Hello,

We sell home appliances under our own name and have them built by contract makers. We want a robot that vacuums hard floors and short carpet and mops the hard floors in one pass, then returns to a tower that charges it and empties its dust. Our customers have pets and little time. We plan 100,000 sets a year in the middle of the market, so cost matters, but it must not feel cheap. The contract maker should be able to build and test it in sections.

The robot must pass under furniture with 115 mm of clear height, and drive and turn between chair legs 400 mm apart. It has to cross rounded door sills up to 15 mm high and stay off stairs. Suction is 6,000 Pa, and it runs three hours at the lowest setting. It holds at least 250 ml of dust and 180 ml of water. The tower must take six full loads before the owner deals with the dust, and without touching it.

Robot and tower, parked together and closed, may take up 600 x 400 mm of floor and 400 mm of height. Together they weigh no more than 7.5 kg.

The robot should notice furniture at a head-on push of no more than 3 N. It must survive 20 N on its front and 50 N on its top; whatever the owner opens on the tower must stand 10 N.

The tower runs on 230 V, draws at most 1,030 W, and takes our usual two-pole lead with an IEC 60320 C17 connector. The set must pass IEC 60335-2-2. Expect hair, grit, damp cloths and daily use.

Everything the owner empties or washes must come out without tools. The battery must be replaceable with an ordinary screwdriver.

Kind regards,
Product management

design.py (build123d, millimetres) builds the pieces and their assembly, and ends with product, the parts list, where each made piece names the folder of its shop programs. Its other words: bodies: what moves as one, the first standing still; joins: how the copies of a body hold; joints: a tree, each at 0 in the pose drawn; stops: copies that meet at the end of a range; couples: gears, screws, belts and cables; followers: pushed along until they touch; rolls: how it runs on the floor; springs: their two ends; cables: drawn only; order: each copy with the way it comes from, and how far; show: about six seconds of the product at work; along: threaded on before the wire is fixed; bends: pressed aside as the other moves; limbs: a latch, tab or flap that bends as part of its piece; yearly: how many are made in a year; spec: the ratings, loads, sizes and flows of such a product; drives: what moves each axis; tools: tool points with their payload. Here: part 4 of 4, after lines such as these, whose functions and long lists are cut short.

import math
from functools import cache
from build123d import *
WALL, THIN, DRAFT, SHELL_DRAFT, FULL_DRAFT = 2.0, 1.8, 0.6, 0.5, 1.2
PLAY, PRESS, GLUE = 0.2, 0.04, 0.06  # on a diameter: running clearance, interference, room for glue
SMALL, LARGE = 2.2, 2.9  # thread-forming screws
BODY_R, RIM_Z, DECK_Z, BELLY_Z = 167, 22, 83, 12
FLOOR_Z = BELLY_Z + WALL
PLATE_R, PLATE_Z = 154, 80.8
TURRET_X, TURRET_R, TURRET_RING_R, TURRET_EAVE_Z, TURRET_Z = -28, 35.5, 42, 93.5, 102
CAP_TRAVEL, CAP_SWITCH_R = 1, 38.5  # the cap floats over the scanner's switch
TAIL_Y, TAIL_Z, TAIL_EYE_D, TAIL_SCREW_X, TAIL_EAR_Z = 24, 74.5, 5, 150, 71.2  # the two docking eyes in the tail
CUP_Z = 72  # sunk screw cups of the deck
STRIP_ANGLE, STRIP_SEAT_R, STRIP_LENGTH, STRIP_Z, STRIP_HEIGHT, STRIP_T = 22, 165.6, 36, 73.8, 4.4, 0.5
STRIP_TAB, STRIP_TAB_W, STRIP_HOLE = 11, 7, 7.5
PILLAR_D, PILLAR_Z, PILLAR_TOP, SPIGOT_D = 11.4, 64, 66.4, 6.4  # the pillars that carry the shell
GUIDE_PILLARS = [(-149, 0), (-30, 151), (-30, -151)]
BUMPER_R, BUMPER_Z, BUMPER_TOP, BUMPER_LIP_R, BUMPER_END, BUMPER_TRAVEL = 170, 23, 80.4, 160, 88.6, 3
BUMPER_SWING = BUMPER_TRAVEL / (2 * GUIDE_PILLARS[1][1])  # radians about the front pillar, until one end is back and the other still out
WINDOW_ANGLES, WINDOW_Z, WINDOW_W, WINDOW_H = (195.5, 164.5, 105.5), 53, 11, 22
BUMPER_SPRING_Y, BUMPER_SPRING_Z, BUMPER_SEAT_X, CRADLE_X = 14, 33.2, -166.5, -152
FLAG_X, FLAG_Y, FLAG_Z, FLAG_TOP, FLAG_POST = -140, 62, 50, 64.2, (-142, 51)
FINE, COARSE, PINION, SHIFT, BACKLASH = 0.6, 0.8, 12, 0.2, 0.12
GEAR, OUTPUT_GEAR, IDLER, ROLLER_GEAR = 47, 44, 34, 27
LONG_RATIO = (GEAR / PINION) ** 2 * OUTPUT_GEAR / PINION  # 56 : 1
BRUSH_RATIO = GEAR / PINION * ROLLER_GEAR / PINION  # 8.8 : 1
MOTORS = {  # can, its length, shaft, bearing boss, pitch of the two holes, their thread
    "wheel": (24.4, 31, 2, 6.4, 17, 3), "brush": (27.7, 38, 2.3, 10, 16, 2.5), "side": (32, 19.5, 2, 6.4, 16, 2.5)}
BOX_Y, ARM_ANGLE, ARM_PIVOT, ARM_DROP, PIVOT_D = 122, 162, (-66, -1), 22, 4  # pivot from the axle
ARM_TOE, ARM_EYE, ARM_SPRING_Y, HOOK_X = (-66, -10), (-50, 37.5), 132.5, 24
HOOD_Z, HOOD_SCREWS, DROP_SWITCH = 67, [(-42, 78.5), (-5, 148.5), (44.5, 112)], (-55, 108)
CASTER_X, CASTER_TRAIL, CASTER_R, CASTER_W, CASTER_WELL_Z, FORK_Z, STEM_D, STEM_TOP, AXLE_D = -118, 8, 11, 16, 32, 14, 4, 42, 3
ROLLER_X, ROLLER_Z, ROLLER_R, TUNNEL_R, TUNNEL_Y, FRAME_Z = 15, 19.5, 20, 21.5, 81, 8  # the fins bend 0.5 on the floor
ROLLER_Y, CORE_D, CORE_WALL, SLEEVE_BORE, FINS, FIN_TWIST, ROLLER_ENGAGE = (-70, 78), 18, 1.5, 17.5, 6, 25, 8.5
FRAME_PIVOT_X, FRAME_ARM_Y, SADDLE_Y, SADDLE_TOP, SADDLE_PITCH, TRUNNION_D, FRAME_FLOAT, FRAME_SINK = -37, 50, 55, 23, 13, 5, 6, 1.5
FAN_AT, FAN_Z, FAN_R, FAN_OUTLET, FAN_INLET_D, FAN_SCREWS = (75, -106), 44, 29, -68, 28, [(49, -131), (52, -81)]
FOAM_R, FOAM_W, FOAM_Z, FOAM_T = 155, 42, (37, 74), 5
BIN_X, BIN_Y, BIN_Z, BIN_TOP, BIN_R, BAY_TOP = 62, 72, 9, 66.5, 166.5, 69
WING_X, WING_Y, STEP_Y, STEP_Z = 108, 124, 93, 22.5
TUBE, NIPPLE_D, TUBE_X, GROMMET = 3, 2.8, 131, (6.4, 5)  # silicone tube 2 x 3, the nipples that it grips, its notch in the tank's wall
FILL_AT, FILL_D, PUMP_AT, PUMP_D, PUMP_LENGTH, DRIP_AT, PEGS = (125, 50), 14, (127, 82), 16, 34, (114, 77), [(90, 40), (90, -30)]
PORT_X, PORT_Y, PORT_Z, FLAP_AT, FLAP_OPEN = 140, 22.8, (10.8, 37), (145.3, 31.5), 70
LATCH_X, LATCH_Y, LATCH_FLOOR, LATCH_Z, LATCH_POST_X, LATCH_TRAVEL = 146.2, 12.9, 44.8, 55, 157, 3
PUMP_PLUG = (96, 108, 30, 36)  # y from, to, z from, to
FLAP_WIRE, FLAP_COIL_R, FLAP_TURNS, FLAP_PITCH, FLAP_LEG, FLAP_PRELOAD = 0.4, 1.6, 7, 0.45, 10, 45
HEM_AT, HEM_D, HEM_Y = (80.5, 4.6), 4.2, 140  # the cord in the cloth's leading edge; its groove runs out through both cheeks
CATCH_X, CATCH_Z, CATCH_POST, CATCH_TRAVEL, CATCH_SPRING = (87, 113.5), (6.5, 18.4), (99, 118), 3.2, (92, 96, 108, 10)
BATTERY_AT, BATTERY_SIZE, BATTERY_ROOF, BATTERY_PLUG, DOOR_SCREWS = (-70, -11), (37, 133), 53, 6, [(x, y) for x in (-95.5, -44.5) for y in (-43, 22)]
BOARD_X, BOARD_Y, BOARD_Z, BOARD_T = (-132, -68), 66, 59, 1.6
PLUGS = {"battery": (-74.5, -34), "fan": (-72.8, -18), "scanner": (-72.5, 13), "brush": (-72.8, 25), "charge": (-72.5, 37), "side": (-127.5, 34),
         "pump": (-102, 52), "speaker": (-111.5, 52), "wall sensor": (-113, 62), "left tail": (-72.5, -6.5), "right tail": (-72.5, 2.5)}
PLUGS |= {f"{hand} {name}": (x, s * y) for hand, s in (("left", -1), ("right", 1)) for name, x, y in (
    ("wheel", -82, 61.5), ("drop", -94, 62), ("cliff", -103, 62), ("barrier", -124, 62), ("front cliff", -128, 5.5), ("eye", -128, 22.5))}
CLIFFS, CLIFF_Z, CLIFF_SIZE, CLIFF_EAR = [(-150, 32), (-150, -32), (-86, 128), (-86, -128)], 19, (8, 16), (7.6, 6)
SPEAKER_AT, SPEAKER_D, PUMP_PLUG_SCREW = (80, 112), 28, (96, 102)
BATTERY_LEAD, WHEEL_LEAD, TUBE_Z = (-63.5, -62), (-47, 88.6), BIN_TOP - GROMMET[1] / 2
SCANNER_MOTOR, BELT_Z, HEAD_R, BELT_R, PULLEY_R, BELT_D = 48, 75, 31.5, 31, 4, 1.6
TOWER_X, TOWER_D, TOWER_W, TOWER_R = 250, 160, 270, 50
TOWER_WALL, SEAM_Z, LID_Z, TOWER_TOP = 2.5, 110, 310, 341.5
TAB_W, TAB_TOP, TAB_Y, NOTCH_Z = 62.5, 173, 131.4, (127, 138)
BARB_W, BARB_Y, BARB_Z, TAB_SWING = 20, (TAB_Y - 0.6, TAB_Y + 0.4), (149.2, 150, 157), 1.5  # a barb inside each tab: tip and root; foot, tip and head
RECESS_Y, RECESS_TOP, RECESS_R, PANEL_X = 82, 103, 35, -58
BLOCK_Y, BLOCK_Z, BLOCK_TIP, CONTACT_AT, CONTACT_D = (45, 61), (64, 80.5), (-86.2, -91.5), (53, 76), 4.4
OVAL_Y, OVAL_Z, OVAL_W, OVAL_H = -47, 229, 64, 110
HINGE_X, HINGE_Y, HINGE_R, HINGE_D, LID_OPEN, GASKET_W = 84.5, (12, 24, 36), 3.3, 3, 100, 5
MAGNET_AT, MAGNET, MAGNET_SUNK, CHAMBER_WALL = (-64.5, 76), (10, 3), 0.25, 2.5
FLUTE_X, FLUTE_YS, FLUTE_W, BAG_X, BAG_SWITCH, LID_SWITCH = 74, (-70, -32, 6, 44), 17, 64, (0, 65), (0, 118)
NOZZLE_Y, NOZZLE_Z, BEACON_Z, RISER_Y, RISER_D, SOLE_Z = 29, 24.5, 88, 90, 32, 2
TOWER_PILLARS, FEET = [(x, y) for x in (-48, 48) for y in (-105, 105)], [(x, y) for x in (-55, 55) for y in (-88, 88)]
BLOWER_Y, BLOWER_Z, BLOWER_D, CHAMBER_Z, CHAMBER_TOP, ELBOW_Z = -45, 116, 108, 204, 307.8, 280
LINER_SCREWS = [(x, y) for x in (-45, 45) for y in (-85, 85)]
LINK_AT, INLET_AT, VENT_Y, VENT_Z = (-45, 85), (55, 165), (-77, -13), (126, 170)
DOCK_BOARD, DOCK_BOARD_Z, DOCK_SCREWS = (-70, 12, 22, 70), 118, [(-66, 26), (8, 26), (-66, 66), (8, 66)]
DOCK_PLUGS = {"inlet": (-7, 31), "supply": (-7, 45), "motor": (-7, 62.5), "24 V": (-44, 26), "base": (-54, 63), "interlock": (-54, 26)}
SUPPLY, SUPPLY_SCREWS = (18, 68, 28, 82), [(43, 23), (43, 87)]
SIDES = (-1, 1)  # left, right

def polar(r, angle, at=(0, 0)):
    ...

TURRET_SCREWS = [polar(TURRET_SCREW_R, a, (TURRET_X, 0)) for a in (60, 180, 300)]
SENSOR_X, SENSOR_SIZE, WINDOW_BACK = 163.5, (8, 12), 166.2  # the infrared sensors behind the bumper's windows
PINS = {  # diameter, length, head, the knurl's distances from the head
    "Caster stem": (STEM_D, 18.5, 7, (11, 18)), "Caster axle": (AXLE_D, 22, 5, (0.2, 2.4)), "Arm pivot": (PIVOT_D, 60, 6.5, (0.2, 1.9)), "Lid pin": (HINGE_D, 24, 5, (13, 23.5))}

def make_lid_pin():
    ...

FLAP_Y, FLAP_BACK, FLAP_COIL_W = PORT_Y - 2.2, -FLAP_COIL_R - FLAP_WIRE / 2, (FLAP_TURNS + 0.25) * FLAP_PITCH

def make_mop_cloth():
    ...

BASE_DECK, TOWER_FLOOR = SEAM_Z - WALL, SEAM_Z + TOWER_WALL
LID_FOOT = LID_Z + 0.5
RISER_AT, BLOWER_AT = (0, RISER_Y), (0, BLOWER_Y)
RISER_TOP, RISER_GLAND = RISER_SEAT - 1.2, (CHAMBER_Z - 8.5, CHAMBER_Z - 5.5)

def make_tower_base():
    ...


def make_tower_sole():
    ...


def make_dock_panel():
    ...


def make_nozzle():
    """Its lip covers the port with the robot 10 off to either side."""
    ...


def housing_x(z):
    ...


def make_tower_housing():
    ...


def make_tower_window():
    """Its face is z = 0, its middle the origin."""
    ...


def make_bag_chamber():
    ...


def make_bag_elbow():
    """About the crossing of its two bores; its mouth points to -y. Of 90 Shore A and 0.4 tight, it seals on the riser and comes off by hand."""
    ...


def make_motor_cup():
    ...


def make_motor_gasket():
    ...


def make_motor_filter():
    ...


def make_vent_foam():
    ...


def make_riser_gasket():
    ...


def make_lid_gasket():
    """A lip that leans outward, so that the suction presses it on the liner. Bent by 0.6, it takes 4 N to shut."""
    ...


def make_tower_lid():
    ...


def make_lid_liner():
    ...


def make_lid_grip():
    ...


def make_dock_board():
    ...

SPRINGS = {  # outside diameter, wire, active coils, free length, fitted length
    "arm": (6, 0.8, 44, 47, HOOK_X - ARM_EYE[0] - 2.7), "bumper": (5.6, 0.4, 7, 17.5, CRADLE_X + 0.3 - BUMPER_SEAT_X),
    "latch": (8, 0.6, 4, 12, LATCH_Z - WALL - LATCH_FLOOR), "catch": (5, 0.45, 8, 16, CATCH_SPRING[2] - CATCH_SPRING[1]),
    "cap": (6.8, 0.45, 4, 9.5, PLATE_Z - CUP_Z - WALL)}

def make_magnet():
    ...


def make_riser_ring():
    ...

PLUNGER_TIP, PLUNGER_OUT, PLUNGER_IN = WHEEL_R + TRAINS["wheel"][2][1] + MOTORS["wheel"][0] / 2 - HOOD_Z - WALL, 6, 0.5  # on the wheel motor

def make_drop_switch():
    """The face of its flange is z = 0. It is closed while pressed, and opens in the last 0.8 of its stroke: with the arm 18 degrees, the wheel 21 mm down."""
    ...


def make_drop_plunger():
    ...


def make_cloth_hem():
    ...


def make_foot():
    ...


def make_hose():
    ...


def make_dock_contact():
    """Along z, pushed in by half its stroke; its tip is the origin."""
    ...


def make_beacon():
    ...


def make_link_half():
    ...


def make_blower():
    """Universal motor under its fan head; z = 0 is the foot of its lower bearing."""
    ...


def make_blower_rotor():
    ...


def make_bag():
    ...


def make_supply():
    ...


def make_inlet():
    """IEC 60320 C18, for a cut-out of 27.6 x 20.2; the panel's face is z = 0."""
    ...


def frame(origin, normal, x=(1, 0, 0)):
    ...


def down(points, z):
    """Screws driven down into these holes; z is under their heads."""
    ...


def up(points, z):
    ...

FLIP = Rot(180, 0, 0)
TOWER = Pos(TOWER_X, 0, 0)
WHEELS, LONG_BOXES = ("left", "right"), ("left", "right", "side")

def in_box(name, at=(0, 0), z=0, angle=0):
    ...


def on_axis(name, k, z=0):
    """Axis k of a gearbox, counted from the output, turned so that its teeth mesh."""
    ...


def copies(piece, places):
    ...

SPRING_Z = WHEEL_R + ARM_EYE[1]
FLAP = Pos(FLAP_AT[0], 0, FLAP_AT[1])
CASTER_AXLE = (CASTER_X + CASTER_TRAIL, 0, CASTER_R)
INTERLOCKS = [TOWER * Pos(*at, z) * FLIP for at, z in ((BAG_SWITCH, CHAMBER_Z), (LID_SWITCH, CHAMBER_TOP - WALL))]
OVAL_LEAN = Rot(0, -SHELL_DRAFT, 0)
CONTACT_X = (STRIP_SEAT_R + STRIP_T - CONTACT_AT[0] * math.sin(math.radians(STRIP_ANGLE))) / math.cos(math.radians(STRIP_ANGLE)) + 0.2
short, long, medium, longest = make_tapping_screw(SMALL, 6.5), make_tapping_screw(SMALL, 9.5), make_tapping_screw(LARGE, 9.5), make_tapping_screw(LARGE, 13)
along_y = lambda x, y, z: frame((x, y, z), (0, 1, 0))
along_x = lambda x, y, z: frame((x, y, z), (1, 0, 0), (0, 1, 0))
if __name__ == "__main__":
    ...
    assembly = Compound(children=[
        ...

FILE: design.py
        Location() * make_mop_cloth(),  # Mop cloth-1
        along_y(HEM_AT[0], -HEM_Y, HEM_AT[1]) * make_cloth_hem(),  # Cloth hem-1
        TOWER * make_tower_base(),  # Tower base-1
        TOWER * make_tower_sole(),  # Tower sole-1
        *copies(medium, [TOWER * p for p in up(TOWER_PILLARS, BASE_DECK - 12 - WALL)]),  # Sole screw
        *copies(make_foot(), [TOWER * Pos(x, y, SOLE_Z) for x, y in FEET]),  # Foot
        TOWER * make_dock_panel(),  # Dock panel-1
        TOWER * make_nozzle(),  # Nozzle-1
        *copies(make_dock_contact(), [along_x(CONTACT_X, s * CONTACT_AT[0], CONTACT_AT[1]) for s in SIDES]),  # Dock contact
        TOWER * along_x(PANEL_X - 1, 0, BEACON_Z) * make_beacon(),  # Beacon-1
        TOWER * make_hose(),  # Hose-1
        TOWER * Pos(*RISER_AT, BASE_DECK) * make_riser_gasket(),  # Riser gasket-1
        *copies(make_link_half(), [TOWER * Pos(*LINK_AT, SEAM_Z - 1) * turned_by for turned_by in (FLIP, Location())]),  # Tower connector
        TOWER * make_tower_housing(),  # Tower housing-1
        TOWER * Pos(-housing_x(OVAL_Z), OVAL_Y, OVAL_Z) * OVAL_LEAN * frame((0, 0, 0), (-1, 0, 0), (0, -1, 0)) * make_tower_window(),  # Tower window-1
        TOWER * Pos(housing_x(INLET_AT[1]), *INLET_AT) * Rot(0, SHELL_DRAFT, 0) * along_x(0, 0, 0) * make_inlet(),  # Mains inlet-1
        TOWER * Pos(0, 0, DOCK_BOARD_Z) * make_dock_board(),  # Dock board-1
        TOWER * Pos(0, 0, DOCK_BOARD_Z) * make_supply(),  # Supply-1
        *copies(short, [TOWER * p for p in down([*DOCK_SCREWS, *SUPPLY_SCREWS], DOCK_BOARD_Z + BOARD_T)]),  # Dock screw
        TOWER * along_x(72, BLOWER_Y, TOWER_FLOOR + 3) * make_vent_foam(),  # Vent foam-1
        TOWER * Pos(*BLOWER_AT, TOWER_FLOOR) * make_motor_cup(),  # Motor cup-1
        TOWER * Pos(*BLOWER_AT, BLOWER_Z) * make_blower(),  # Tower motor-1
        TOWER * Pos(*BLOWER_AT, BLOWER_Z) * FLIP * make_blower_rotor(),  # Tower rotor-1
        TOWER * Pos(*BLOWER_AT, CHAMBER_Z) * make_motor_gasket(),  # Motor gasket-1
        TOWER * Pos(*RISER_AT, sum(RISER_GLAND) / 2) * make_riser_ring(),  # Riser ring-1
        TOWER * make_bag_chamber(),  # Bag chamber-1
        *copies(make_drop_switch(), INTERLOCKS),  # Interlock switch
        *copies(make_drop_plunger(), INTERLOCKS),  # Interlock plunger
        *copies(medium, [TOWER * p for p in up(TOWER_PILLARS, CHAMBER_Z - 10 - WALL)]),  # Chamber screw
        TOWER * Pos(*BLOWER_AT, CHAMBER_Z + CHAMBER_WALL) * make_motor_filter(),  # Motor filter-1
        TOWER * Pos(*RISER_AT, ELBOW_Z) * make_bag_elbow(),  # Bag elbow-1
        TOWER * make_bag(),  # Bag-1
        TOWER * Pos(0, 0, CHAMBER_TOP) * make_lid_gasket(),  # Lid gasket-1
        *copies(make_magnet(), [TOWER * Pos(*MAGNET_AT, z) for z in (LID_FOOT - MAGNET_SUNK - MAGNET[1], LID_FOOT + MAGNET_SUNK)]),  # Magnet
        TOWER * make_tower_lid(),  # Tower lid-1
        TOWER * make_lid_liner(),  # Lid liner-1
        *copies(medium, [TOWER * p for p in up(LINER_SCREWS, TOWER_TOP - 12 - WALL)]),  # Liner screw
        TOWER * Rot(0, 0, 180) * make_lid_grip(),  # Lid grip-1
        *copies(make_lid_pin(), [TOWER * frame((HINGE_X, s * (HINGE_Y[2] + PLAY), LID_Z), (0, s, 0)) for s in SIDES]),  # Lid pin
    ])


# The product

WHITE, GREY, DARK, BLACK, SMOKED, NATURAL = "white plastic", "#c9cacc plastic", "#3a3b3d plastic", "black plastic", "#55565a plastic", "#efe9d8 plastic"
MADE = [  # material, finish, pieces
    ("ABS", WHITE, ["Shell", "Top plate", "Turret cap", "Bumper", "Tower base", "Tower sole", "Tower lid", "Lid liner"]),
    ("ABS", "#dcdddf plastic", ["Chassis", "Battery door", "Mop carrier"]),
    ("ABS", GREY, ["Rub strip", "Brush frame", "Roller tube", "Drive plug", "Idle plug", "Bearing cap"]),
    ("ABS", "#a9a49c plastic", ["Lid grip"]),
    ("ABS", DARK, ["Left hood", "Right hood", "Left arm", "Right arm", "Brush case", "Brush guard", "Side case", "Caster fork", "Dock panel"]),
    ("acetal (POM)", DARK, ["Left arm cover", "Right arm cover", "Side cover"]),
    ("PA6", DARK, ["Brush cover"]),
    ("ABS V0", WHITE, ["Tower housing"]),
    ("ABS V0", GREY, ["Bag chamber"]),
    ("ABS", SMOKED, ["Bin", "Bin cover", "Bin hatch", "Dust port"]),
    ("PC", "#77787b plastic", ["Sensor window"]),
    ("PC", "#929396 plastic", ["Tower window"]),
    ("acetal (POM)", NATURAL, ["Motor pinion", "Brush pinion", "Second gear", "Roller gear", "Pivot cap"]),
    ("acetal (POM)", GREY, ["Left catch", "Right catch", "Bin latch", "Flap"]),
    ("PA6", NATURAL, ["First gear", "Idler gear", "Wheel gear", "Side gear"]),
    ("PA6", BLACK, ["Caster roller", "Side hub"]),
    ("PA6-GF30", BLACK, ["Wheel"]),
    ("rubber NR", "black rubber", ["Tyre", "Motor cup"]),
    ("rubber EPDM", "black rubber", ["Throat", "Fan duct", "Scraper", "Motor gasket", "Lid gasket"]),
    ("TPE", "#e0662a rubber", ["Roller sleeve"]),
    ("TPE", "#b4b5b8 rubber", ["Bag elbow"]),
    ("silicone", "#b4b5b8 rubber", ["Keypad", "Fill plug", "Tube grommet"]),
    ("silicone", "#2c2c2e rubber", ["Nozzle"]),
    ("foam", "black foam", ["Exhaust foam", "Battery pad", "Riser gasket", "Motor filter", "Vent foam", "Hatch seal", "Filter seal", "Prefilter"]),
    ("felt", "#3c3d40 felt", ["Mop cloth"]),
    ("brass C260", "nickel", ["Charging strip"]),
    ("cold-heading steel C10C", "zinc steel", list(PINS)),
    ("stainless steel 304", "stainless steel", ["Arm spring", "Bumper spring", "Latch spring", "Catch spring", "Cap spring"]),
    ("stainless spring steel 301", "stainless steel", ["Flap spring"]),
    ("FR4", "green", ["Main board", "Dock board"])]
STANDARD = {
    "TAPPING 2.2x6.5": ["Plate screw", "Strip screw", "Barrier screw", "Board screw", "Scanner screw", "Eye screw", "Cap screw", "Lug screw", "Hub screw", "Contact screw", "Dock screw", "Cliff screw"],
    "TAPPING 2.2x9.5": ["Door screw", "Gearbox screw"],
    "TAPPING 2.9x9.5": ["Hood screw", "Axle screw", "Side mount screw", "Fan screw", "Sole screw", "Chamber screw", "Liner screw"],
    "TAPPING 2.9x13": ["Shell screw"], "ISO7045 M3x5": ["Wheel motor screw"], "ISO7045 M2.5x5": ["Brush motor screw"],  # with a locking patch
    "ISO2338 2x16": ["Gear pin"], "ISO2338 2x14": ["Brush gear pin"], "ISO2338 2x45": ["Flap pin"],
    "MAGNET 10x3": ["Magnet"], "BEARING 685": ["Bearing inner ring", "Bearing outer ring"], "FOOT 12x2": ["Foot"], "ORING 31x2": ["Riser ring"]}
UNITS = [  # what is bought; its pieces with finish, material and grams
    ("brushed DC motor 370, 14.4 V 4 W, knurled shaft, with Hall encoder", ("Wheel motor", "zinc steel", "steel", 53), ("Wheel rotor", "steel", "steel", 3)),
    ("brushed DC motor 385, 14.4 V 9 W, knurled shaft", ("Brush motor", "zinc steel", "steel", 70), ("Brush rotor", "steel", "steel", 1.5)),
    ("brushed DC motor 500, 14.4 V 1.5 W, knurled shaft", ("Side motor", "zinc steel", "steel", 44), ("Side rotor", "steel", "steel", 0.7)),
    ("brushless motor with suction fan and driver, 14.4 V 40 W, 6000 Pa", ("Fan", BLACK, "PC-ABS", 85), ("Fan impeller", NATURAL, "PA6-GF30", 25)),
    ("360 degree laser scanner 5 V 2 W, with motor, belt and cover switch", ("Scanner base", BLACK, "ABS", 110), ("Scanner head", "#252527 plastic", "ABS", 58),
     ("Scanner pulley", NATURAL, "acetal (POM)", 0.6), ("Scanner belt", "black rubber", "rubber", 1), ("Cap plunger", NATURAL, "acetal (POM)", 0.05)),
    ("vacuum motor 230 V 1000 W with thermal cut-out", ("Tower motor", "zinc steel", "steel", 960), ("Tower rotor", "aluminium", "steel", 90)),
    ("lithium-ion battery pack 4S2P 14.4 V 5.2 Ah with protection and thermistor", ("Battery", "#2456a6 plastic", "PVC", 400)),
    ("infrared cliff sensor 3.3 V", ("Cliff sensor", BLACK, "PC", 2)),
    ("infrared receiver and range sensor 3.3 V", ("Infrared sensor", BLACK, "PC", 1)),
    ("slotted light barrier 3.3 V", ("Light barrier", BLACK, "PC", 1.5)),
    ("infrared docking receiver 3.3 V", ("Tail eye", BLACK, "PC", 0.6)),
    ("snap-in microswitch 30 V 0.1 A, 6 mm stroke", ("Drop switch", BLACK, "PA6", 0.9), ("Drop plunger", NATURAL, "acetal (POM)", 0.1)),
    ("sealed snap-in microswitch 30 V 0.1 A, 6 mm stroke", ("Interlock switch", BLACK, "PA6", 0.9), ("Interlock plunger", NATURAL, "acetal (POM)", 0.1)),
    ("speaker 28 mm 8 ohm 1 W", ("Speaker", "zinc steel", "steel", 8)),
    ("diaphragm water pump 5 V 0.8 W with check valve", ("Pump", GREY, "ABS", 16)),
    ("spring contact block, 2 poles 2 A", ("Pump contacts", BLACK, "PA6", 1.5)),
    ("contact pad block, 2 poles 2 A", ("Pump pads", "nickel", "PA6", 1)),
    ("pleated HEPA filter 62 x 54 x 12", ("Filter", "#f4f4f0 plastic", "ABS", 11)),
    ("piping cord 4.2 mm", ("Cloth hem", "#3c3d40 felt", "fabric", 2.5)),
    ("self-adhesive hook tape 16 mm", ("Hook tape", WHITE, "fabric", 0.7)),
    ("nylon bristle tuft", ("Tuft", "#8c8c8c plastic", "fabric", 0.4)),
    ("sintered bronze bush 10 x 13 x 6", ("Bush", "bronze", "sintered bronze", 2.2)),
    ("spring-loaded charging contact 24 V 3 A, 3 mm stroke", ("Dock contact", "nickel", "brass", 1.5)),
    ("snap-in infrared docking beacon 5 V", ("Beacon", BLACK, "PC", 3)),
    ("snap-in spring contact connector, 4 poles 3 A", ("Tower connector", BLACK, "PA6", 2)),
    ("suction hose 32 mm", ("Hose", GREY, "PVC", 38)),
    ("nonwoven dust bag 2.2 l with closing collar", ("Bag", "#f2f0ea felt", "fabric", 32)),
    ("switch-mode power supply 230 V to 24 V 1.2 A", ("Supply", BLACK, "PC", 110)),
    ("mains inlet IEC 60320 C18 250 V 10 A, snap-in", ("Mains inlet", BLACK, "PA6", 9)),
    ("flange head thread-forming screw 2.9 x 8", ("Latch screw", "zinc steel", "steel", 0.9)),
    ("flange head thread-forming screw 2.2 x 4.5, head 7", ("Catch screw", "zinc steel", "steel", 0.5), ("Turret screw", "zinc steel", "steel", 0.5)),
    ("flange head thread-forming screw 2.2 x 4.5, head 6.5", ("Bearing screw", "zinc steel", "steel", 0.5))]

pieces = {name: {"folder": name.lower().replace(" ", "_"), "material": material, "finish": finish} for material, finish, names in MADE for name in names}
pieces |= {name: {"bought": size} for size, names in STANDARD.items() for name in names}
pieces |= {name: {"bought": unit, "finish": finish, "material": material, "grams": grams} for unit, *parts in UNITS for name, finish, material, grams in parts}
for name, kind in (("Wheel motor", "wheel"), ("Brush motor", "brush"), ("Side motor", "side")):
    pitch, d = MOTORS[kind][4:]
    pieces[name]["threads"] = [{"male": False, "d": d, "pitch": {3: 0.5, 2.5: 0.45}[d], "from": [s * pitch / 2, 0, 0], "to": [s * pitch / 2, 0, -4]} for s in SIDES]
for name, d, length in (("Latch screw", LARGE, 8), ("Catch screw", SMALL, 4.5), ("Turret screw", SMALL, 4.5), ("Bearing screw", SMALL, 4.5)):
    pieces[name]["threads"] = [{"male": True, "d": d, "pitch": -0.45 * d, "from": [0, 0, 0], "to": [0, 0, -length]}]
pieces["Flap spring"]["flexible"] = True

X, Y, Z = Vector(1, 0, 0), Vector(0, 1, 0), Vector(0, 0, 1)


def some(name, first, last=None):
    """Copies 1 to first, or first to last."""
    return [f"{name}-{k}" for k in (range(first, last + 1) if last else range(1, first + 1))]


def one(*names):
    return [f"{name}-1" for name in names]


def put(names, way=None, travel=30, **more):
    return {"put": [names] if isinstance(names, str) else names, **({"from": way, "travel": travel} if way else {}), **more}


def group(name, *steps):
    return {"group": name, "steps": list(steps)}


def joint(name, kind, on, at, axis, **more):
    return {"name": name, "type": kind, "on": on, "moves": name, "at": at, "axis": axis, **more}


def outward(box):
    return in_box(box, z=1).position - in_box(box).position


# Each gearbox: the body that carries it, its output, and its copies from the output back to the motor
TRAIN_PARTS = {
    **{b: dict(on=f"{b} arm", out=f"{b} wheel", case=f"{b.title()} arm-1", cover=f"{b.title()} arm cover-1", bush=f"Bush-{k}", output=f"Wheel gear-{k}",
               gears=[f"Second gear-{k}", f"First gear-{k}", f"Motor pinion-{k}"], pins=some("Gear pin", 2 * k - 1, 2 * k), motor=f"Wheel motor-{k}", rotor=f"Wheel rotor-{k}",
               motor_screws=some("Wheel motor screw", 2 * k - 1, 2 * k), screws=some("Gearbox screw", 3 * k - 2, 3 * k)) for k, b in enumerate(WHEELS, 1)},
    "side": dict(on="chassis", out="side brush", case="Side case-1", cover="Side cover-1", bush="Bush-3", output="Side gear-1", gears=["Second gear-3", "First gear-3", "Motor pinion-3"],
                 pins=some("Gear pin", 5, 6), motor="Side motor-1", rotor="Side rotor-1", motor_screws=some("Brush motor screw", 2), screws=some("Gearbox screw", 7, 9)),
    "brush": dict(on="brush frame", out="main brush", case="Brush case-1", cover="Brush cover-1", bush="Bush-4", output="Roller gear-1", gears=["Idler gear-1", "Second gear-4", "Brush pinion-1"],
                  pins=some("Brush gear pin", 2), motor="Brush motor-1", rotor="Brush rotor-1", motor_screws=some("Brush motor screw", 3, 4), screws=some("Gearbox screw", 10, 12))}


def fixed_parts(box):
    t = TRAIN_PARTS[box]
    return [t["case"], t["cover"], t["bush"], t["motor"], *t["pins"], *t["motor_screws"], *t["screws"]]


def gearbox_steps(box):
    t, way = TRAIN_PARTS[box], outward(box)
    return [put(t["case"]), put([t["bush"], *t["pins"]], way), put([t["motor"], t["rotor"]], -way, 50), put(t["motor_screws"], way),
            *[put(gear, way) for gear in reversed(t["gears"])], put(t["output"], way, 40), put(t["cover"], way), put(t["screws"], way)]


bodies = {
    "chassis": [],
    "bumper": [*one("Bumper", "Rub strip"), *some("Sensor window", 3), *some("Infrared sensor", 3)],
    **{f"{b} arm": fixed_parts(b) for b in WHEELS},
    **{f"{b} wheel": [f"{name}-{k}" for name in ("Wheel", "Tyre", "Wheel gear", "Axle screw")] for k, b in enumerate(WHEELS, 1)},
    **{f"{b} plunger": [f"Drop plunger-{k}"] for k, b in enumerate(WHEELS, 1)},
    "caster": one("Caster fork", "Caster axle", "Caster stem"), "caster roller": one("Caster roller"),
    "brush frame": [*one("Brush frame", "Brush guard", "Scraper", "Throat", "Bearing cap", "Bearing outer ring"), *some("Lug screw", 2), *fixed_parts("brush")],
    "main brush": one("Roller gear", "Roller tube", "Roller sleeve", "Drive plug", "Idle plug", "Bearing inner ring", "Bearing screw"),
    "side brush": [*one("Side gear", "Side hub", "Hub screw"), *some("Tuft", 3)],
    "cap": [*one("Turret cap"), *some("Turret screw", 3)], "cap plunger": one("Cap plunger"),
    "scanner": one("Scanner head"), "scanner motor": one("Scanner pulley"), "fan": one("Fan impeller"),
    "bin": [*one("Bin", "Bin cover", "Bin hatch", "Hatch seal", "Filter", "Filter seal", "Prefilter", "Fill plug", "Pump", "Tube grommet", "Pump pads", "Latch spring", "Dust port", "Flap pin", "Flap spring"),
            *one("Mop carrier", "Mop cloth", "Cloth hem"), *some("Catch spring", 2), *some("Catch screw", 2), *some("Hook tape", 2)],  # the mop drops off when both catches are pressed
    "bin latch": one("Bin latch", "Latch screw"), "flap": one("Flap"), "left catch": one("Left catch"), "right catch": one("Right catch"),
    "dock": [*one("Tower base", "Tower sole", "Dock panel", "Nozzle", "Beacon", "Hose", "Riser gasket", "Tower connector"), *some("Sole screw", 4), *some("Foot", 4), *some("Dock contact", 2)],
    "upper unit": [*one("Tower housing", "Tower window", "Mains inlet", "Dock board", "Supply", "Vent foam", "Motor cup", "Tower motor", "Motor gasket", "Bag chamber", "Motor filter",
                        "Riser ring", "Lid gasket", "Magnet"), "Tower connector-2",
                   *some("Interlock switch", 2), *some("Dock screw", 6), *some("Chamber screw", 4), *some("Lid pin", 2)],
    "tower fan": one("Tower rotor"), "bag": one("Bag", "Bag elbow"), "bag plunger": ["Interlock plunger-1"], "lid plunger": ["Interlock plunger-2"],
    "lid": [*one("Tower lid", "Lid liner", "Lid grip"), "Magnet-2", *some("Liner screw", 4)]}

AWAY = 300  # how far the robot has driven off
SWING = round(math.degrees(BUMPER_SWING), 2)
joints = [
    joint("bumper", "turn-slide", "chassis", [*GUIDE_PILLARS[0], PILLAR_Z + 1], X, about=Z, after={"bumper.slide": BUMPER_TRAVEL / 2},
          range={"slide": [0, BUMPER_TRAVEL], "turn": [-SWING, SWING]}),
    joint("cap", "slide", "chassis", [TURRET_X, 0, CUP_Z + 1], -Z, range=[0, CAP_TRAVEL]),  # it also rocks on its pegs
    joint("cap plunger", "slide", "chassis", [TURRET_X + CAP_SWITCH_R, 0, CUP_Z + 3], -Z, range=[0, CAP_TRAVEL]),
    *[joint(f"{b} arm", "hinge", "chassis", in_box(b, ARM_PIVOT).position, Y, range=[0, ARM_DROP], lifted=True) for b in WHEELS],
    *[joint(f"{b} plunger", "slide", "chassis", [DROP_SWITCH[0], s * DROP_SWITCH[1], HOOD_Z], -Z, range=[0, PLUNGER_OUT]) for s, b in zip(SIDES, WHEELS)],
    joint("caster", "hinge", "chassis", [CASTER_X, 0, CASTER_WELL_Z + 5], Z),
    joint("caster roller", "hinge", "caster", CASTER_AXLE, -Y),
    joint("brush frame", "hinge", "chassis", [FRAME_PIVOT_X, 0, ROLLER_Z], -Y, range=[-FRAME_SINK, FRAME_FLOAT], holds_by="load", lifted=True),  # the floor carries the roller
    joint("scanner", "hinge", "chassis", [TURRET_X, 0, 78], Z),
    joint("scanner motor", "hinge", "chassis", [TURRET_X + SCANNER_MOTOR, 0, 65], Z),
    joint("fan", "hinge", "chassis", [*FAN_AT, FAN_Z + 22], Z),
    joint("dock", "slide", "chassis", [BODY_R, 0, NOZZLE_Z], X, range=[0, AWAY], comes_out=True),  # no guide joins them: the robot drives off on the floor
    joint("bin", "slide", "chassis", [WING_X, 0, BIN_TOP], X, range=[0, 130], comes_out=True, after={"dock": AWAY, "bin latch": LATCH_TRAVEL}),
    joint("bin latch", "slide", "bin", [LATCH_POST_X, 0, LATCH_Z], -Z, range=[0, LATCH_TRAVEL]),
    joint("flap", "hinge", "bin", FLAP.position, -Y, range=[0, FLAP_OPEN], holds_by="load"),
    *[joint(f"{b} catch", "slide", "bin", [CATCH_POST[0], s * CATCH_POST[1], CATCH_Z[0] + 1], -s * Y, range=[0, CATCH_TRAVEL]) for s, b in zip(SIDES, WHEELS)],
    joint("upper unit", "slide", "dock", [TOWER_X, 0, SEAM_Z], Z, range=[0, 80], comes_out=True, holds_by="hand", after={f"{b} tab": TAB_SWING for b in WHEELS}),
    joint("tower fan", "hinge", "upper unit", [TOWER_X, BLOWER_Y, BLOWER_Z + 40], Z),
    joint("bag", "slide", "upper unit", [TOWER_X, RISER_Y, ELBOW_Z - 24], Z, range=[0, 110], comes_out=True, holds_by="hand", after={"lid": LID_OPEN}),
    *[joint(f"{name} plunger", "slide", "upper unit", place.position, Z, range=[0, PLUNGER_OUT]) for name, place in zip(("bag", "lid"), INTERLOCKS)],
    joint("lid", "hinge", "upper unit", [TOWER_X + HINGE_X, 0, LID_Z], Y, range=[0, LID_OPEN], holds_by="hand")]  # magnets keep it shut; open, it leans past centre on its stop
limbs = [{"name": f"{b} tab", "of": "Tower base-1", "box": [[-TAB_W / 2 - 1, s * 132 - 4, SEAM_Z + 1], [TAB_W / 2 + 1, s * 132 + 4, TAB_TOP + 1]],
          "at": [0, s * (TAB_Y + 1.3), SEAM_Z], "axis": -s * X, "range": [0, TAB_SWING]} for s, b in zip(SIDES, WHEELS)]
followers = [*[{"joint": f"{b} plunger", "between": [f"Drop plunger-{k}", f"Wheel motor-{k}"], "toward": 1} for k, b in enumerate(WHEELS, 1)],
             {"joint": "cap plunger", "between": one("Cap plunger", "Turret cap"), "toward": -1},
             {"joint": "bag plunger", "between": ["Interlock plunger-1", "Bag-1"], "toward": 1},
             {"joint": "lid plunger", "between": ["Interlock plunger-2", "Lid liner-1"], "toward": 1}]
couples = [{"follows": "scanner motor", "drive": "scanner", "between": one("Scanner pulley", "Scanner head"), "belt": "Scanner belt-1"}]
joins = []
for box, t in TRAIN_PARTS.items():
    axis = -Y if box in WHEELS else outward(box)
    stages = [OUTPUT_GEAR / PINION, GEAR / PINION, GEAR / PINION] if box in LONG_BOXES else [ROLLER_GEAR / IDLER, IDLER / PINION, GEAR / PINION]
    chain, names = [t["output"], *t["gears"]], [t["out"], f"{t['out']} gear 2", f"{t['out']} gear 1", f"{t['out']} motor"]
    joints.append(joint(t["out"], "hinge", t["on"], in_box(box, z=3).position, axis))
    for k, ratio in enumerate(stages):
        bodies[names[k + 1]] = [chain[k + 1], *([t["rotor"]] if k == 2 else [])]
        joints.append(joint(names[k + 1], "hinge", t["on"], on_axis(box, k, 5).position, axis))
        couples.append({"follows": names[k + 1], "drive": names[k], "ratio": -ratio, "between": [chain[k + 1], chain[k]]})
    joins += [*[[part, t["case"], "press"] for part in (t["bush"], *t["pins"])], [chain[3], t["rotor"], "press"]]
for k, b in enumerate(WHEELS, 1):
    joins += [[f"Arm pivot-{k}", f"{b.title()} hood-1", "press"], [f"Drop switch-{k}", f"{b.title()} hood-1", "snap"], [f"Tyre-{k}", f"Wheel-{k}", "press"],
              [f"Interlock switch-{k}", "Bag chamber-1", "snap"], [f"Dock contact-{k}", "Dock panel-1", "glue"], [f"Lid pin-{k}", "Tower housing-1", "press"], [f"Hook tape-{k}", "Mop carrier-1", "glue"],
              [f"Hook tape-{k}", "Mop cloth-1", "sew"]]  # hook and loop, from which the cloth peels
for k in (1, 2, 3):
    joins += [[f"Sensor window-{k}", "Bumper-1", "glue"], [f"Infrared sensor-{k}", f"Sensor window-{k}", "glue"], [f"Tuft-{k}", "Side hub-1", "overmould"]]
joins += [[foot, "Tower sole-1", "glue"] for foot in some("Foot", 4)]
joins += [[*one(a, b), how] for a, b, how in [
    ("Rub strip", "Bumper", "weld"), ("Speaker", "Chassis", "glue"), ("Battery pad", "Battery", "glue"), ("Exhaust foam", "Chassis", "glue"), ("Fan duct", "Fan", "press"),
    ("Caster stem", "Caster fork", "press"), ("Caster axle", "Caster fork", "press"), ("Brush guard", "Brush frame", "snap"), ("Scraper", "Brush guard", "glue"), ("Throat", "Brush frame", "glue"),
    ("Roller sleeve", "Roller tube", "press"), ("Drive plug", "Roller tube", "glue"), ("Idle plug", "Roller tube", "glue"),
    ("Bearing outer ring", "Bearing cap", "press"), ("Bin cover", "Bin", "weld"), ("Dust port", "Bin", "glue"), ("Hatch seal", "Bin hatch", "glue"), ("Hatch seal", "Bin cover", "press"), ("Fill plug", "Bin cover", "snap"),
    ("Filter seal", "Filter", "glue"), ("Prefilter", "Filter", "press"), ("Cloth hem", "Mop cloth", "sew"),
    ("Pump", "Bin", "glue"), ("Pump pads", "Bin", "glue"), ("Flap pin", "Dust port", "glue"), ("Nozzle", "Dock panel", "press"), ("Beacon", "Dock panel", "snap"),
    ("Hose", "Dock panel", "glue"), ("Hose", "Tower base", "glue"), ("Riser gasket", "Tower base", "glue"), ("Tower connector", "Tower base", "snap"),
    ("Tower window", "Tower housing", "glue"), ("Mains inlet", "Tower housing", "snap"), ("Vent foam", "Tower housing", "glue"), ("Motor cup", "Tower housing", "press"),
    ("Tower motor", "Motor cup", "press"), ("Motor gasket", "Tower motor", "press"),
    ("Bag", "Bag elbow", "press"),  # a taper that a hand parts, to change the bag
    ("Motor filter", "Bag chamber", "press"), ("Lid gasket", "Bag chamber", "glue"), ("Lid grip", "Tower lid", "glue")]]
joins += [["Tower connector-2", "Tower housing-1", "snap"], ["Magnet-1", "Bag chamber-1", "glue"], ["Magnet-2", "Lid liner-1", "glue"]]

stops = [
    {"joint": "cap", "at": 0, "between": one("Turret screw", "Shell")}, {"joint": "cap", "at": CAP_TRAVEL, "between": one("Turret cap", "Shell")},
    *[{"joint": "bumper.slide", "at": at, "between": one("Bumper", "Chassis")} for at in (0, BUMPER_TRAVEL)],
    *[{"joint": f"{b} arm", "at": at, "between": one(f"{b.title()} {part}", f"{b.title()} hood")} for b in WHEELS for at, part in ((0, "arm cover"), (ARM_DROP, "arm"))],
    {"joint": "brush frame", "at": -FRAME_SINK, "between": one("Brush frame", "Chassis")}, {"joint": "brush frame", "at": FRAME_FLOAT, "between": one("Brush frame", "Pivot cap")},
    {"joint": "bin", "at": 0, "between": one("Bin", "Chassis")},
    {"joint": "bin latch", "at": 0, "between": one("Latch screw", "Bin cover")}, {"joint": "bin latch", "at": LATCH_TRAVEL, "between": one("Bin latch", "Bin cover")},
    *[{"joint": "flap", "at": at, "between": one("Flap", "Dust port")} for at in (0, FLAP_OPEN)],
    *[{"joint": f"{b} catch", "at": at, "between": one(f"{b.title()} catch", "Mop carrier")} for b in WHEELS for at in (0, CATCH_TRAVEL)],
    {"joint": "upper unit", "at": 0, "between": one("Tower housing", "Tower base")}, {"joint": "bag", "at": 0, "between": one("Bag elbow", "Bag chamber")},
    {"joint": "lid", "at": 0, "between": one("Lid liner", "Bag chamber")}, {"joint": "lid", "at": LID_OPEN, "between": one("Tower lid", "Tower housing")}]

springs = [
    *[{"copy": f"Cap spring-{k}", "from": ["chassis", [*at, CUP_Z + WALL]], "to": ["cap", [*at, PLATE_Z]]} for k, at in enumerate(TURRET_SCREWS, 1)],
    {"copy": "Latch spring-1", "from": ["bin", [LATCH_POST_X, 0, LATCH_FLOOR]], "to": ["bin latch", [LATCH_POST_X, 0, LATCH_Z - WALL]]},
    {"copy": "Flap spring-1", "from": ["bin", FLAP.position + (FLAP_LEG, FLAP_COIL_W / 2, FLAP_COIL_R)], "to": ["flap", FLAP.position + (-FLAP_COIL_R, -FLAP_COIL_W / 2, -FLAP_LEG)]}]
for k, (s, b) in enumerate(zip(SIDES, WHEELS), 1):
    x, inner, outer, z = CATCH_SPRING
    springs += [
        {"copy": f"Arm spring-{k}", "from": ["chassis", [HOOK_X, s * ARM_SPRING_Y, SPRING_Z]], "to": [f"{b} arm", [HOOK_X - SPRINGS["arm"][4], s * ARM_SPRING_Y, SPRING_Z]]},
        {"copy": f"Bumper spring-{k}", "from": ["chassis", [BUMPER_SEAT_X + SPRINGS["bumper"][4], s * BUMPER_SPRING_Y, BUMPER_SPRING_Z]], "to": ["bumper", [BUMPER_SEAT_X, s * BUMPER_SPRING_Y, BUMPER_SPRING_Z]]},
        {"copy": f"Catch spring-{k}", "from": ["bin", [x, s * inner, z]], "to": [f"{b} catch", [x, s * outer, z]]}]

radial = lambda angle: Vector(*polar(1, angle), 0)
order = [
    *[step for k, (s, b) in enumerate(zip(SIDES, WHEELS), 1) for step in (
        group(f"{b} wheel", put(f"Wheel-{k}"), put(f"Tyre-{k}", -s * Y)),
        group(f"{b} module", *gearbox_steps(b), put(f"@{b} wheel", -s * Y, 60), put(f"Axle screw-{k}", s * Y), put(f"{b.title()} hood-1", Z, 70), put(f"Arm pivot-{k}", s * Y, 70),
              put(f"Arm spring-{k}", Z), put([f"Drop switch-{k}", f"Drop plunger-{k}"], Z)))],
    group("brush drive", *gearbox_steps("brush")),
    group("roller", put("Roller tube-1"), put("Roller sleeve-1", Y, 160), put("Drive plug-1", Y), put("Idle plug-1", -Y), put(one("Bearing inner ring", "Bearing outer ring"), -Y),
          put("Bearing screw-1", -Y), put("Bearing cap-1", -Y)),
    group("guard", put("Brush guard-1"), put("Scraper-1", X)),

    group("brush unit", put("Brush frame-1"), put("@brush drive", Y, 60), put(some("Lug screw", 2), Y), put("Throat-1", X), put("@roller", path=[-ROLLER_ENGAGE * Y, -45 * Z]), put("@guard", -Z)),
    group("side drive", *gearbox_steps("side")),
    group("side brush", put(some("Tuft", 3)), put("Side hub-1", Z)),
    group("caster", put("Caster fork-1"), put("Caster roller-1", -Z), put("Caster axle-1", Y, 40)),
    group("battery", put("Battery-1"), put("Battery pad-1", Z)),
    group("bumper", put("Bumper-1"), put("Rub strip-1", -Z), *[put(f"{name}-{k}", path=[-5.5 * radial(a), -50 * Z]) for k, a in enumerate(WINDOW_ANGLES, 1) for name in ("Sensor window", "Infrared sensor")],
          put(some("Bumper spring", 2), X)),
    group("top", put("Shell-1"), put("Keypad-1", Z), put("Top plate-1", Z), put(some("Plate screw", 4), -Z), put(some("Cap spring", 3), Z), put("Turret cap-1", Z),
          put(some("Turret screw", 3), -Z), put(one("Scanner base", "Scanner head", "Scanner pulley", "Scanner belt", "Cap plunger"), -Z, 90), put(some("Scanner screw", 4), -Z),
          put(some("Tail eye", 2), path=[-3.4 * X, -70 * Z]), put(some("Eye screw", 2), -Z),
          *[put(f"Charging strip-{k}", radial(s * STRIP_ANGLE), 20) for k, s in enumerate(SIDES, 1)], put(some("Strip screw", 2), -Z)),
    group("port", put("Dust port-1"), put("Flap-1", X), put("Flap spring-1", X), put("Flap pin-1", Y, 50)),
    group("hatch", put("Bin hatch-1"), put("Hatch seal-1", -Z)),
    group("bin cover", put("Bin cover-1"), put("Latch spring-1", Z), put("Bin latch-1", Z), put("Latch screw-1", -Z)),
    group("filter", put("Filter-1"), put("Filter seal-1", -Y), put("Prefilter-1", Y)),
    group("bin", put("Bin-1"), put("@port", X, 35), put(one("Pump", "Tube grommet"), Z, 70), put("Pump pads-1", -X, 10), put("@bin cover", Z, 35), put("@filter", Z, 70), put("@hatch", Z),
          put("Fill plug-1", Z)),
    group("cloth", put("Mop cloth-1"), put("Cloth hem-1", Z)),
    group("mop", put("Mop carrier-1"), *[put(f"{b.title()} catch-1", path=[-s * CATCH_TRAVEL * Y, 25 * Z]) for s, b in zip(SIDES, WHEELS)], put(some("Catch spring", 2), Z),
          put(some("Catch screw", 2), Z), put(some("Hook tape", 2), -Z), put("@cloth", -Z)),
    group("bin and mop", put("@mop"), put("@bin", Z, 40, aside={f"{b.title()} catch-1": -s * CATCH_TRAVEL * Y for s, b in zip(SIDES, WHEELS)})),
    group("panel", put("Dock panel-1"), put(some("Dock contact", 2), -X), put("Beacon-1", X), put("Nozzle-1", -X), put("Hose-1", X)),
    group("chamber", put("Bag chamber-1"), *[put([f"Interlock switch-{k}", f"Interlock plunger-{k}"], -Z, 120) for k in (1, 2)]),
    group("bag", put("Bag elbow-1"), put("Bag-1", -Y)),
    group("lid", put("Tower lid-1"), put("Lid grip-1", -X), put("Lid liner-1", -Z), put([*some("Liner screw", 4), "Magnet-2"], -Z, 40)),
    group("upper unit", put("Tower housing-1"), put("Tower connector-2", -Z), put("Tower window-1", -X), put(one("Dock board", "Supply"), Z, 210), put(some("Dock screw", 6), Z, 210),
          put("Mains inlet-1", X), put("Vent foam-1", Z, 210), put("Motor cup-1", Z, 210), put(one("Tower motor", "Tower rotor"), Z, 210), put(one("Motor gasket", "Riser ring"), Z, 130),
          put("@chamber", Z, 130), put(some("Chamber screw", 4), -Z, 100), put("Motor filter-1", Z, 120), put("@bag", Z, 110), put(one("Lid gasket", "Magnet"), Z), put("@lid", Z),
          *[put(f"Lid pin-{k}", s * Y) for k, s in enumerate(SIDES, 1)]),
    group("tower", put("Tower base-1"), put("Tower connector-1", Z), put("Riser gasket-1", Z), put("@panel", -Z, 115), put("Tower sole-1", -Z, 105), put(some("Sole screw", 4), -Z, 105),
          put(some("Foot", 4), -Z), put("@upper unit", Z, 70)),
    group("robot", put("Chassis-1"), put([*some("Cliff sensor", 4), *one("Speaker", "Pump contacts")], Z, 70), put([*some("Cliff screw", 4), "Contact screw-1"], Z, 70),
          put("@caster", -Z, 35), put("Caster stem-1", Z, 50), put("@side drive", Z, 80), put(some("Side mount screw", 2), Z, 60),
          put("@brush unit", Z, 80), put(some("Pivot cap", 2), Z, 70), put(some("Cap screw", 4), Z, 70), *[put(f"@{b} module", Z, 90) for b in WHEELS], put(some("Hood screw", 6), Z, 70),
          put("Fan duct-1", Z, 70), put(one("Fan", "Fan impeller"), Z, 50), put(some("Fan screw", 2), Z, 50), put("Exhaust foam-1", Z, 50),
          put([*some("Light barrier", 2), "Main board-1"], Z, 40), put([*some("Barrier screw", 2), *some("Board screw", 4)], Z, 40),
          put("@bumper", Z, 80), put("@top", Z, 80), put(some("Shell screw", 7), -Z, 70), put("@battery", -Z, 50), put("Battery door-1", -Z), put(some("Door screw", 4), -Z),
          put("@side brush", -Z), put("Hub screw-1", -Z)),
    put("@bin and mop"), put("@robot", -X, 130, aside={copy: -LATCH_TRAVEL * Z for copy in bodies["bin latch"]}), put("@tower", X, 40)]


# Cables
#
# Rails
#   14.4 V, 8 A fuse     battery (with its own protection and thermistor)   by the main switch (a FET), all of the robot; 7.3 A at most
#   5 V, 3 A             step-down converter on the main board              scanner, pump, speaker
#   3.3 V, 1 A           regulator on the main board                        processors, gyro, sensors
#   230 V, T6.3 A fuse   mains inlet                                        tower motor, supply
#   24 V, 1.2 A          supply in the tower                                dock board; by the contacts and strips, the robot's charger (BQ24610, 1.2 A)
# Loads and sensors, with their driver or input and the plug of their cable
#   wheel motors, held to 0.77 A    an H-bridge each; Hall encoder to a timer      "left wheel", "right wheel"
#   main brush, 0.6 A (2.5 stalled) low-side switch with a shunt                   "brush"
#   side brush, 0.1 A (0.5 stalled) low-side switch with a shunt                   "side"
#   pump, 0.16 A                    low-side switch                                "pump" (JST PH, ways 1 and 2 of 3), by the bin's contacts
#   fan, 2.8 A                      its own driver; speed set and read back        "fan"
#   scanner 0.4 A, the cap's switch low-side switch, serial data; a digital input  "scanner"
#   4 cliff sensors, wall sensor    analogue inputs                                "cliff", "front cliff", "wall sensor"
#   4 docking eyes, 2 barriers      digital inputs                                 "eye"; "tail", which steer it in backward; "barrier"
#   2 drop switches, the 2 keys     digital inputs, which stop all drives          "drop"; the keys are on the board, and the first works the main switch
#   speaker                         bridge amplifier                               "speaker" (JST ZH, ways 3 and 4 of 4)
#   tower motor, 4.3 A              relay on the dock board; thermal cut-out       "motor"
#   bag's and lid's switch          in series with the relay's coil; an input      "interlock"
#   contacts and beacon             high-side switch, an output                    "base", by the tower's connector

RIBBON, CORE, LOOM, POWER, MAINS = 1.1, 1.2, 1.6, 2, 2.4
RED, RETURN, FLAT, BROWN, BLUE, CLEAR_TUBE = "red rubber", "black rubber", "#d8d8d0 rubber", "#6b4226 rubber", "blue rubber", "clear"
RUN_Z, PLUG_Z = 73.5, BOARD_Z + BOARD_T + 4.5  # looms run under the deck


def lead(d, finish, body, *corners, to=None, at=Vector()):
    """A cable along straight runs with round corners; its last corner may lie on another body."""
    corners = [Vector(c) + at for c in corners]
    ways = [(b - a).normalized() for a, b in zip(corners, corners[1:])]
    through = [[body, corners[0], ways[0]]]
    for corner, way, onward in zip(corners[1:], ways, ways[1:]):
        run = 3.4 * d * math.tan(math.radians(way.get_angle(onward)) / 2)
        through += [[body, point, heading] for point, heading in ((corner - way * run, way), (corner + onward * run, onward)) if (point - through[-1][1]).length > 0.5]
    through.append([to or body, corners[-1], ways[-1]])
    if to:
        through[-2][0] = to
    return {"d": d, "finish": finish, "through": through}


def from_board(plug, d, finish, *corners, z=RUN_Z, to=None, pin=(0, 0)):
    """pin: where it leaves, from the plug's middle."""
    x, y = (a + b for a, b in zip(PLUGS[plug], pin))
    return lead(d, finish, "chassis", (x, y, PLUG_Z), (x, y, z), *corners, to=to)


def dropping(at, z, run=RUN_Z):
    return (*at, run), (*at, z)


def beside(corners, apart, side):
    return [Vector(corner) + Vector(apart) * side / 2 for corner in corners]


def two_cores(plug, pins, d, apart, *corners, z=RUN_Z):
    return [from_board(plug, d, finish, *beside(corners, apart, s), z=z, pin=pin) for s, pin, finish in zip(SIDES, pins, (RED, RETURN))]


def from_dock_board(plug, pitch, d, finishes, z, apart, *corners):
    x, y = DOCK_PLUGS[plug]
    return [lead(d, finish, "upper unit", (x + s * pitch / 2, y, DOCK_BOARD_Z + 7), (x + s * pitch / 2, y, z), *beside(corners, apart, s), at=TOWER.position) for s, finish in zip(SIDES, finishes)]


NIPPLE_Z, INTERLOCK = BIN_Z + THIN + PUMP_LENGTH + 5, DOCK_PLUGS["interlock"]
BATTERY_LOOP = [(-30, -48, 70), (-30, -72, 70), *dropping(BATTERY_LEAD, FLOOR_Z + BATTERY_SIZE[0] + BATTERY_PLUG, 70)]  # 60 of slack: the pack comes out to be unplugged
cables = [
    *two_cores("battery", [(0, -4), (0, 4)], POWER, (2.4, 4.4), *BATTERY_LOOP, z=72),
    from_board("battery", RIBBON, FLAT, *BATTERY_LOOP, z=72),  # the thermistor
    *two_cores("fan", [(0, -3.75), (0, -1.25)], POWER, (1, 2.4), (-45, -46, RUN_Z), (35, -78, RUN_Z), (FAN_AT[0] - 11, FAN_AT[1] + 7, RUN_Z)),
    # The leads to the top (scanner, tail eyes, strips) are plugged with it held 120 above the chassis; their slack lies in bights
    *two_cores("scanner", [(0, -3), (0, 3)], RIBBON, (-1.4, 1.4), (-66, 34, 69), (-62, 60, 66), (25, 62, 66), (25, 47, 66), (TURRET_X, 47, 66), (TURRET_X, 37.6, 66), z=69),
    from_board("brush", CORE, RED, (-52, 40, 72), (-42, 40, 66), (-42, 36, 50), (-28, 34, 45), (-21, 37, 50), (-20.7, 43.5, 51.7), z=72, to="brush frame", pin=(0, -1)),
    from_board("brush", CORE, RETURN, (-52, 41.5, 72), (-43.5, 41, 66), (-43.5, 35, 48), (-28, 31, 42), (-8, 34, 39), (-7, 43.5, 38), z=72, to="brush frame", pin=(0, 1)),
    from_board("side", CORE, RETURN, (-138, 41, 70), (-140, 44, 57), (-133, 46.6, 56.5), z=70, pin=(0, 1)),
    from_board("side", CORE, RED, (-140, 39, 71.2), (-142, 41, 56.3), (-120, 41, 56.3), (-110.6, 36.6, 56.3), z=71.2, pin=(0, -1)),
    *two_cores("pump", [(-2, 0), (0, 0)], CORE, (0, -3), (-60, 66, 72), (30, 70, 72), *dropping((WING_X - 6, sum(PUMP_PLUG[:2]) / 2), PUMP_PLUG[3], 72), z=72),
    *two_cores("speaker", [(0.75, 0), (2.25, 0)], CORE, (0, -3), (-100, 58, 75), (-60, 72, 75), (30, 76, 75), *dropping(SPEAKER_AT, RIM_Z + WALL + 7, 75), z=75),
    from_board("wall sensor", RIBBON, FLAT, (-84, 110, RUN_Z), (-78, 136, RUN_Z), (-62, 146, RUN_Z), (-48, 150, RUN_Z), (*polar(SENSOR_X - 1.1, WINDOW_ANGLES[2]), 68),
               (*polar(SENSOR_X - 1.1, WINDOW_ANGLES[2]), WINDOW_Z + 3), to="bumper"),
    *[lead(CORE, finish, "bin", (WING_X + 3.8, 102 + 3 * s, 33), (118 + 2 * s, 102 + 3 * s, 33), (*polar(PUMP_D / 2, 110 - 15 * s, PUMP_AT), 33)) for s, finish in zip(SIDES, (RED, RETURN))],
    lead(TUBE, CLEAR_TUBE, "bin", (TUBE_X, 58, BIN_Z + 3), (TUBE_X, 58, TUBE_Z), *dropping((TUBE_X, PUMP_AT[1]), NIPPLE_Z, TUBE_Z)),
    lead(TUBE, CLEAR_TUBE, "bin", (PUMP_AT[0] - 4, PUMP_AT[1], NIPPLE_Z), (PUMP_AT[0] - 4, PUMP_AT[1], TUBE_Z), *dropping((114, 102), 48, TUBE_Z),
         *dropping(DRIP_AT, BIN_Z + THIN + 6, 28)),
    lead(CORE, RED, "upper unit", (INTERLOCK[0] - 0.75, INTERLOCK[1], DOCK_BOARD_Z + 6), (INTERLOCK[0] - 0.75, INTERLOCK[1], 186), *dropping((-4, BAG_SWITCH[1]), CHAMBER_Z - 8, 186), at=TOWER.position),
    lead(CORE, RED, "upper unit", (4, BAG_SWITCH[1], CHAMBER_Z - 8), (4, BAG_SWITCH[1], 186), (26, 72, 186), (26, 112, 186), *dropping((4, LID_SWITCH[1]), CHAMBER_TOP - 10, 186), at=TOWER.position),
    lead(CORE, RETURN, "upper unit", (INTERLOCK[0] + 0.75, INTERLOCK[1], DOCK_BOARD_Z + 6), (INTERLOCK[0] + 0.75, INTERLOCK[1], 183), (-26, 112, 183),
         *dropping((-4, LID_SWITCH[1]), CHAMBER_TOP - 10, 183), at=TOWER.position),
    *from_dock_board("inlet", 7.92, MAINS, (BROWN, BLUE), INLET_AT[1], (0, -14), (25, *INLET_AT), (56, *INLET_AT)),
    *from_dock_board("supply", 7.92, MAINS, (BROWN, BLUE), 136, (0, 0, -5), (SUPPLY[0], DOCK_PLUGS["supply"][1], 136)),
    *from_dock_board("motor", 7.92, MAINS, (BROWN, BLUE), 150, (4, 0), (-18, 38, 150), (0, 18, 150), (0, BLOWER_Y + 36, 150)),
    *from_dock_board("24 V", 2, LOOM, (RED, RETURN), 176, (3, -3), *dropping((SUPPLY[0] + 10, 74), DOCK_BOARD_Z + 24, 176)),
    *from_dock_board("base", 6, LOOM, (RETURN, RED), 138, (0, 6), *dropping(LINK_AT, SEAM_Z + 6, 138)),
    lead(RIBBON, FLAT, "dock", (*LINK_AT, SEAM_Z - 8), (*LINK_AT, BEACON_Z), (-44, 12, BEACON_Z), (PANEL_X + 4, 10, BEACON_Z), at=TOWER.position)]
for s, hand in zip(SIDES, WHEELS):
    eye, strip = polar(SENSOR_X - 1.1, WINDOW_ANGLES[s > 0]), polar(STRIP_SEAT_R - STRIP_TAB, s * STRIP_ANGLE)
    cables += [
        from_board(f"{hand} wheel", LOOM, RED, (-66, s * 84, RUN_Z + 1), (WHEEL_LEAD[0], s * WHEEL_LEAD[1], RUN_Z + 1), (WHEEL_LEAD[0], s * WHEEL_LEAD[1], 64),
                   (-38.5, s * WHEEL_LEAD[1], 58.5), (-37, s * WHEEL_LEAD[1], 48), (-45, s * WHEEL_LEAD[1], 49.6), z=RUN_Z + 1, to=f"{hand} arm"),
        from_board(f"{hand} drop", RIBBON, FLAT, (-76, s * DROP_SWITCH[1], 72), (DROP_SWITCH[0] - 6.4, s * DROP_SWITCH[1], 72), z=72),
        from_board(f"{hand} cliff", RIBBON, FLAT, (-90, s * 90, 70), *dropping((CLIFFS[2][0], s * CLIFFS[2][1]), CLIFF_Z + 8, 70), z=70),
        from_board(f"{hand} front cliff", RIBBON, FLAT, *dropping((CLIFFS[0][0], s * CLIFFS[0][1]), CLIFF_Z + 8, 71), z=71),
        from_board(f"{hand} barrier", RIBBON, FLAT, *dropping((FLAG_X + 1, s * (FLAG_Y + 4)), FLAG_Z + 10, 70), z=70),
        from_board(f"{hand} eye", RIBBON, FLAT, (-138, s * 44, RUN_Z), (-148, s * 50, RUN_Z), *dropping(eye, WINDOW_Z + 3), to="bumper"),
        from_board(f"{hand} tail", RIBBON, FLAT, (-84, s * 12, 69), (-84, s * 30, 72), (-58, s * 58, 75), (-20, s * 58, 75), (60, s * 32, TAIL_Z), (154, s * 32, TAIL_Z),
                   (158.5, s * (TAIL_Y + 4), TAIL_Z), z=69),
        lead(LOOM, RED, "chassis", (PLUGS["charge"][0], PLUGS["charge"][1] + s, PLUG_Z), (PLUGS["charge"][0], PLUGS["charge"][1] + s, RUN_Z + 1),
             *([(-50, 52, RUN_Z + 1), (5, 52, RUN_Z), (30, 88, RUN_Z), (55, 52, RUN_Z)] if s > 0 else [(-80, 20, RUN_Z + 1), (-80, -30, RUN_Z + 1.7), (-55, -52, RUN_Z + 1.7), (-20, -52, RUN_Z + 1.7)]),
             (130, s * 54, RUN_Z), (*strip, STRIP_Z - STRIP_T)),
        lead(LOOM, RED, "dock", (LINK_AT[0], LINK_AT[1] + 4 * s + 2, SEAM_Z - 8), (LINK_AT[0], LINK_AT[1] + 4 * s + 2, CONTACT_AT[1] + 2 * s),
             (-42, s * CONTACT_AT[0], CONTACT_AT[1] + 2 * s), (CONTACT_X + 19 - TOWER_X, s * CONTACT_AT[0], CONTACT_AT[1]), at=TOWER.position)]


def geared(ratio, rated, stall, rpm):
    """What a motor (mN m rated and at most, rpm) gives after its gears, which lose a quarter."""
    return {"rated": round(0.75 * ratio * rated / 1000, 2), "peak": round(0.75 * ratio * stall / 1000, 2), "speed": round(6 * rpm / ratio, -1)}


product = {
    "name": "Self-emptying robot vacuum and mop", "yearly": 100000,
    "pieces": pieces, "bodies": bodies, "joins": joins, "joints": joints, "stops": stops, "couples": couples, "springs": springs, "cables": cables, "order": order,
    "followers": followers, "limbs": limbs,
    "bends": [one("Throat", "Bin"), one("Throat", "Chassis")],  # the bellows shears between the frame and its neck
    "rolls": {"along": -X, "wheels": [["left wheel", "Tyre-1"], ["right wheel", "Tyre-2"], ["caster roller", "Caster roller-1"]]},
    "drives": [
        *[{"joint": f"{b} wheel", "by": [f"Wheel motor-{k}", f"Wheel rotor-{k}"], **geared(LONG_RATIO, 7, 15, 4600)} for k, b in enumerate(WHEELS, 1)],
        {"joint": "main brush", "by": one("Brush motor", "Brush rotor"), **geared(BRUSH_RATIO, 8.5, 38, 10600)},
        {"joint": "side brush", "by": one("Side motor", "Side rotor"), **geared(LONG_RATIO, 1, 5, 9000)},
        {"joint": "scanner", "by": one("Scanner base", "Scanner pulley"), "rated": 0.004, "peak": 0.012, "speed": 1800},
        {"joint": "fan", "by": one("Fan", "Fan impeller"), "rated": 0.011, "peak": 0.02, "speed": 180000},
        {"joint": "tower fan", "by": one("Tower motor", "Tower rotor"), "rated": 0.2, "peak": 0.4, "speed": 210000}],
    "tools": [{"on": "Bin-1", "at": [100, 0, 35], "payload_kg": 0.35}],  # a full tank and bin, with the mop under them; without mop and water, the centre of mass is 11 ahead of the axle
    "show": [  # the roller throws backward and up into the throat; the side brush sweeps inward
        {"move": {"roll": AWAY, "dock": AWAY, "main brush": -1080, "side brush": -720, "scanner": 1080, "fan": 1440}, "seconds": 2.5, "steady": True},
        {"move": {"bumper.slide": BUMPER_TRAVEL / 2, "bumper.turn": SWING}, "seconds": 0.3},
        {"move": {"bumper.slide": 0, "bumper.turn": 0, "roll": 0, "dock": 0, "main brush": -1800, "side brush": -1260, "scanner": 1800, "fan": 2520}, "seconds": 2, "steady": True},
        {"move": {"flap": FLAP_OPEN, "tower fan": 1440}, "seconds": 0.8},
        {"move": {"flap": 0, "lid": LID_OPEN}, "seconds": 1}],
    "spec": {
        "grams": 6400,
        "size": [512, 350, TOWER_TOP], "volts": 230, "watts": 1030, "run_hours": 3,  # 75 Wh at the 25 W of the lowest suction
        "loads": [{"on": "Bumper-1", "newtons": 20, "way": X, "at": [-BUMPER_R, 0, WINDOW_Z]}, {"on": "Top plate-1", "newtons": 50, "way": -Z, "at": [60, 0, DECK_Z]},
                  {"joint": "lid", "newtons": 10}],
        "flows": [{"of": "air", "bar": 0.06, "in": [ROLLER_X + 14, 0, FRAME_Z + 1], "out": [*polar(FOAM_R - 10, FAN_OUTLET), FAN_Z + 9], "bore": 15},
                  {"of": "air", "bar": 0.18, "in": [PORT_X - 10, 0, NOZZLE_Z], "out": [TOWER_X, BLOWER_Y, CHAMBER_Z - 8], "open": {"flap": FLAP_OPEN}, "shut": {"flap": 0}, "bore": 15}]}}
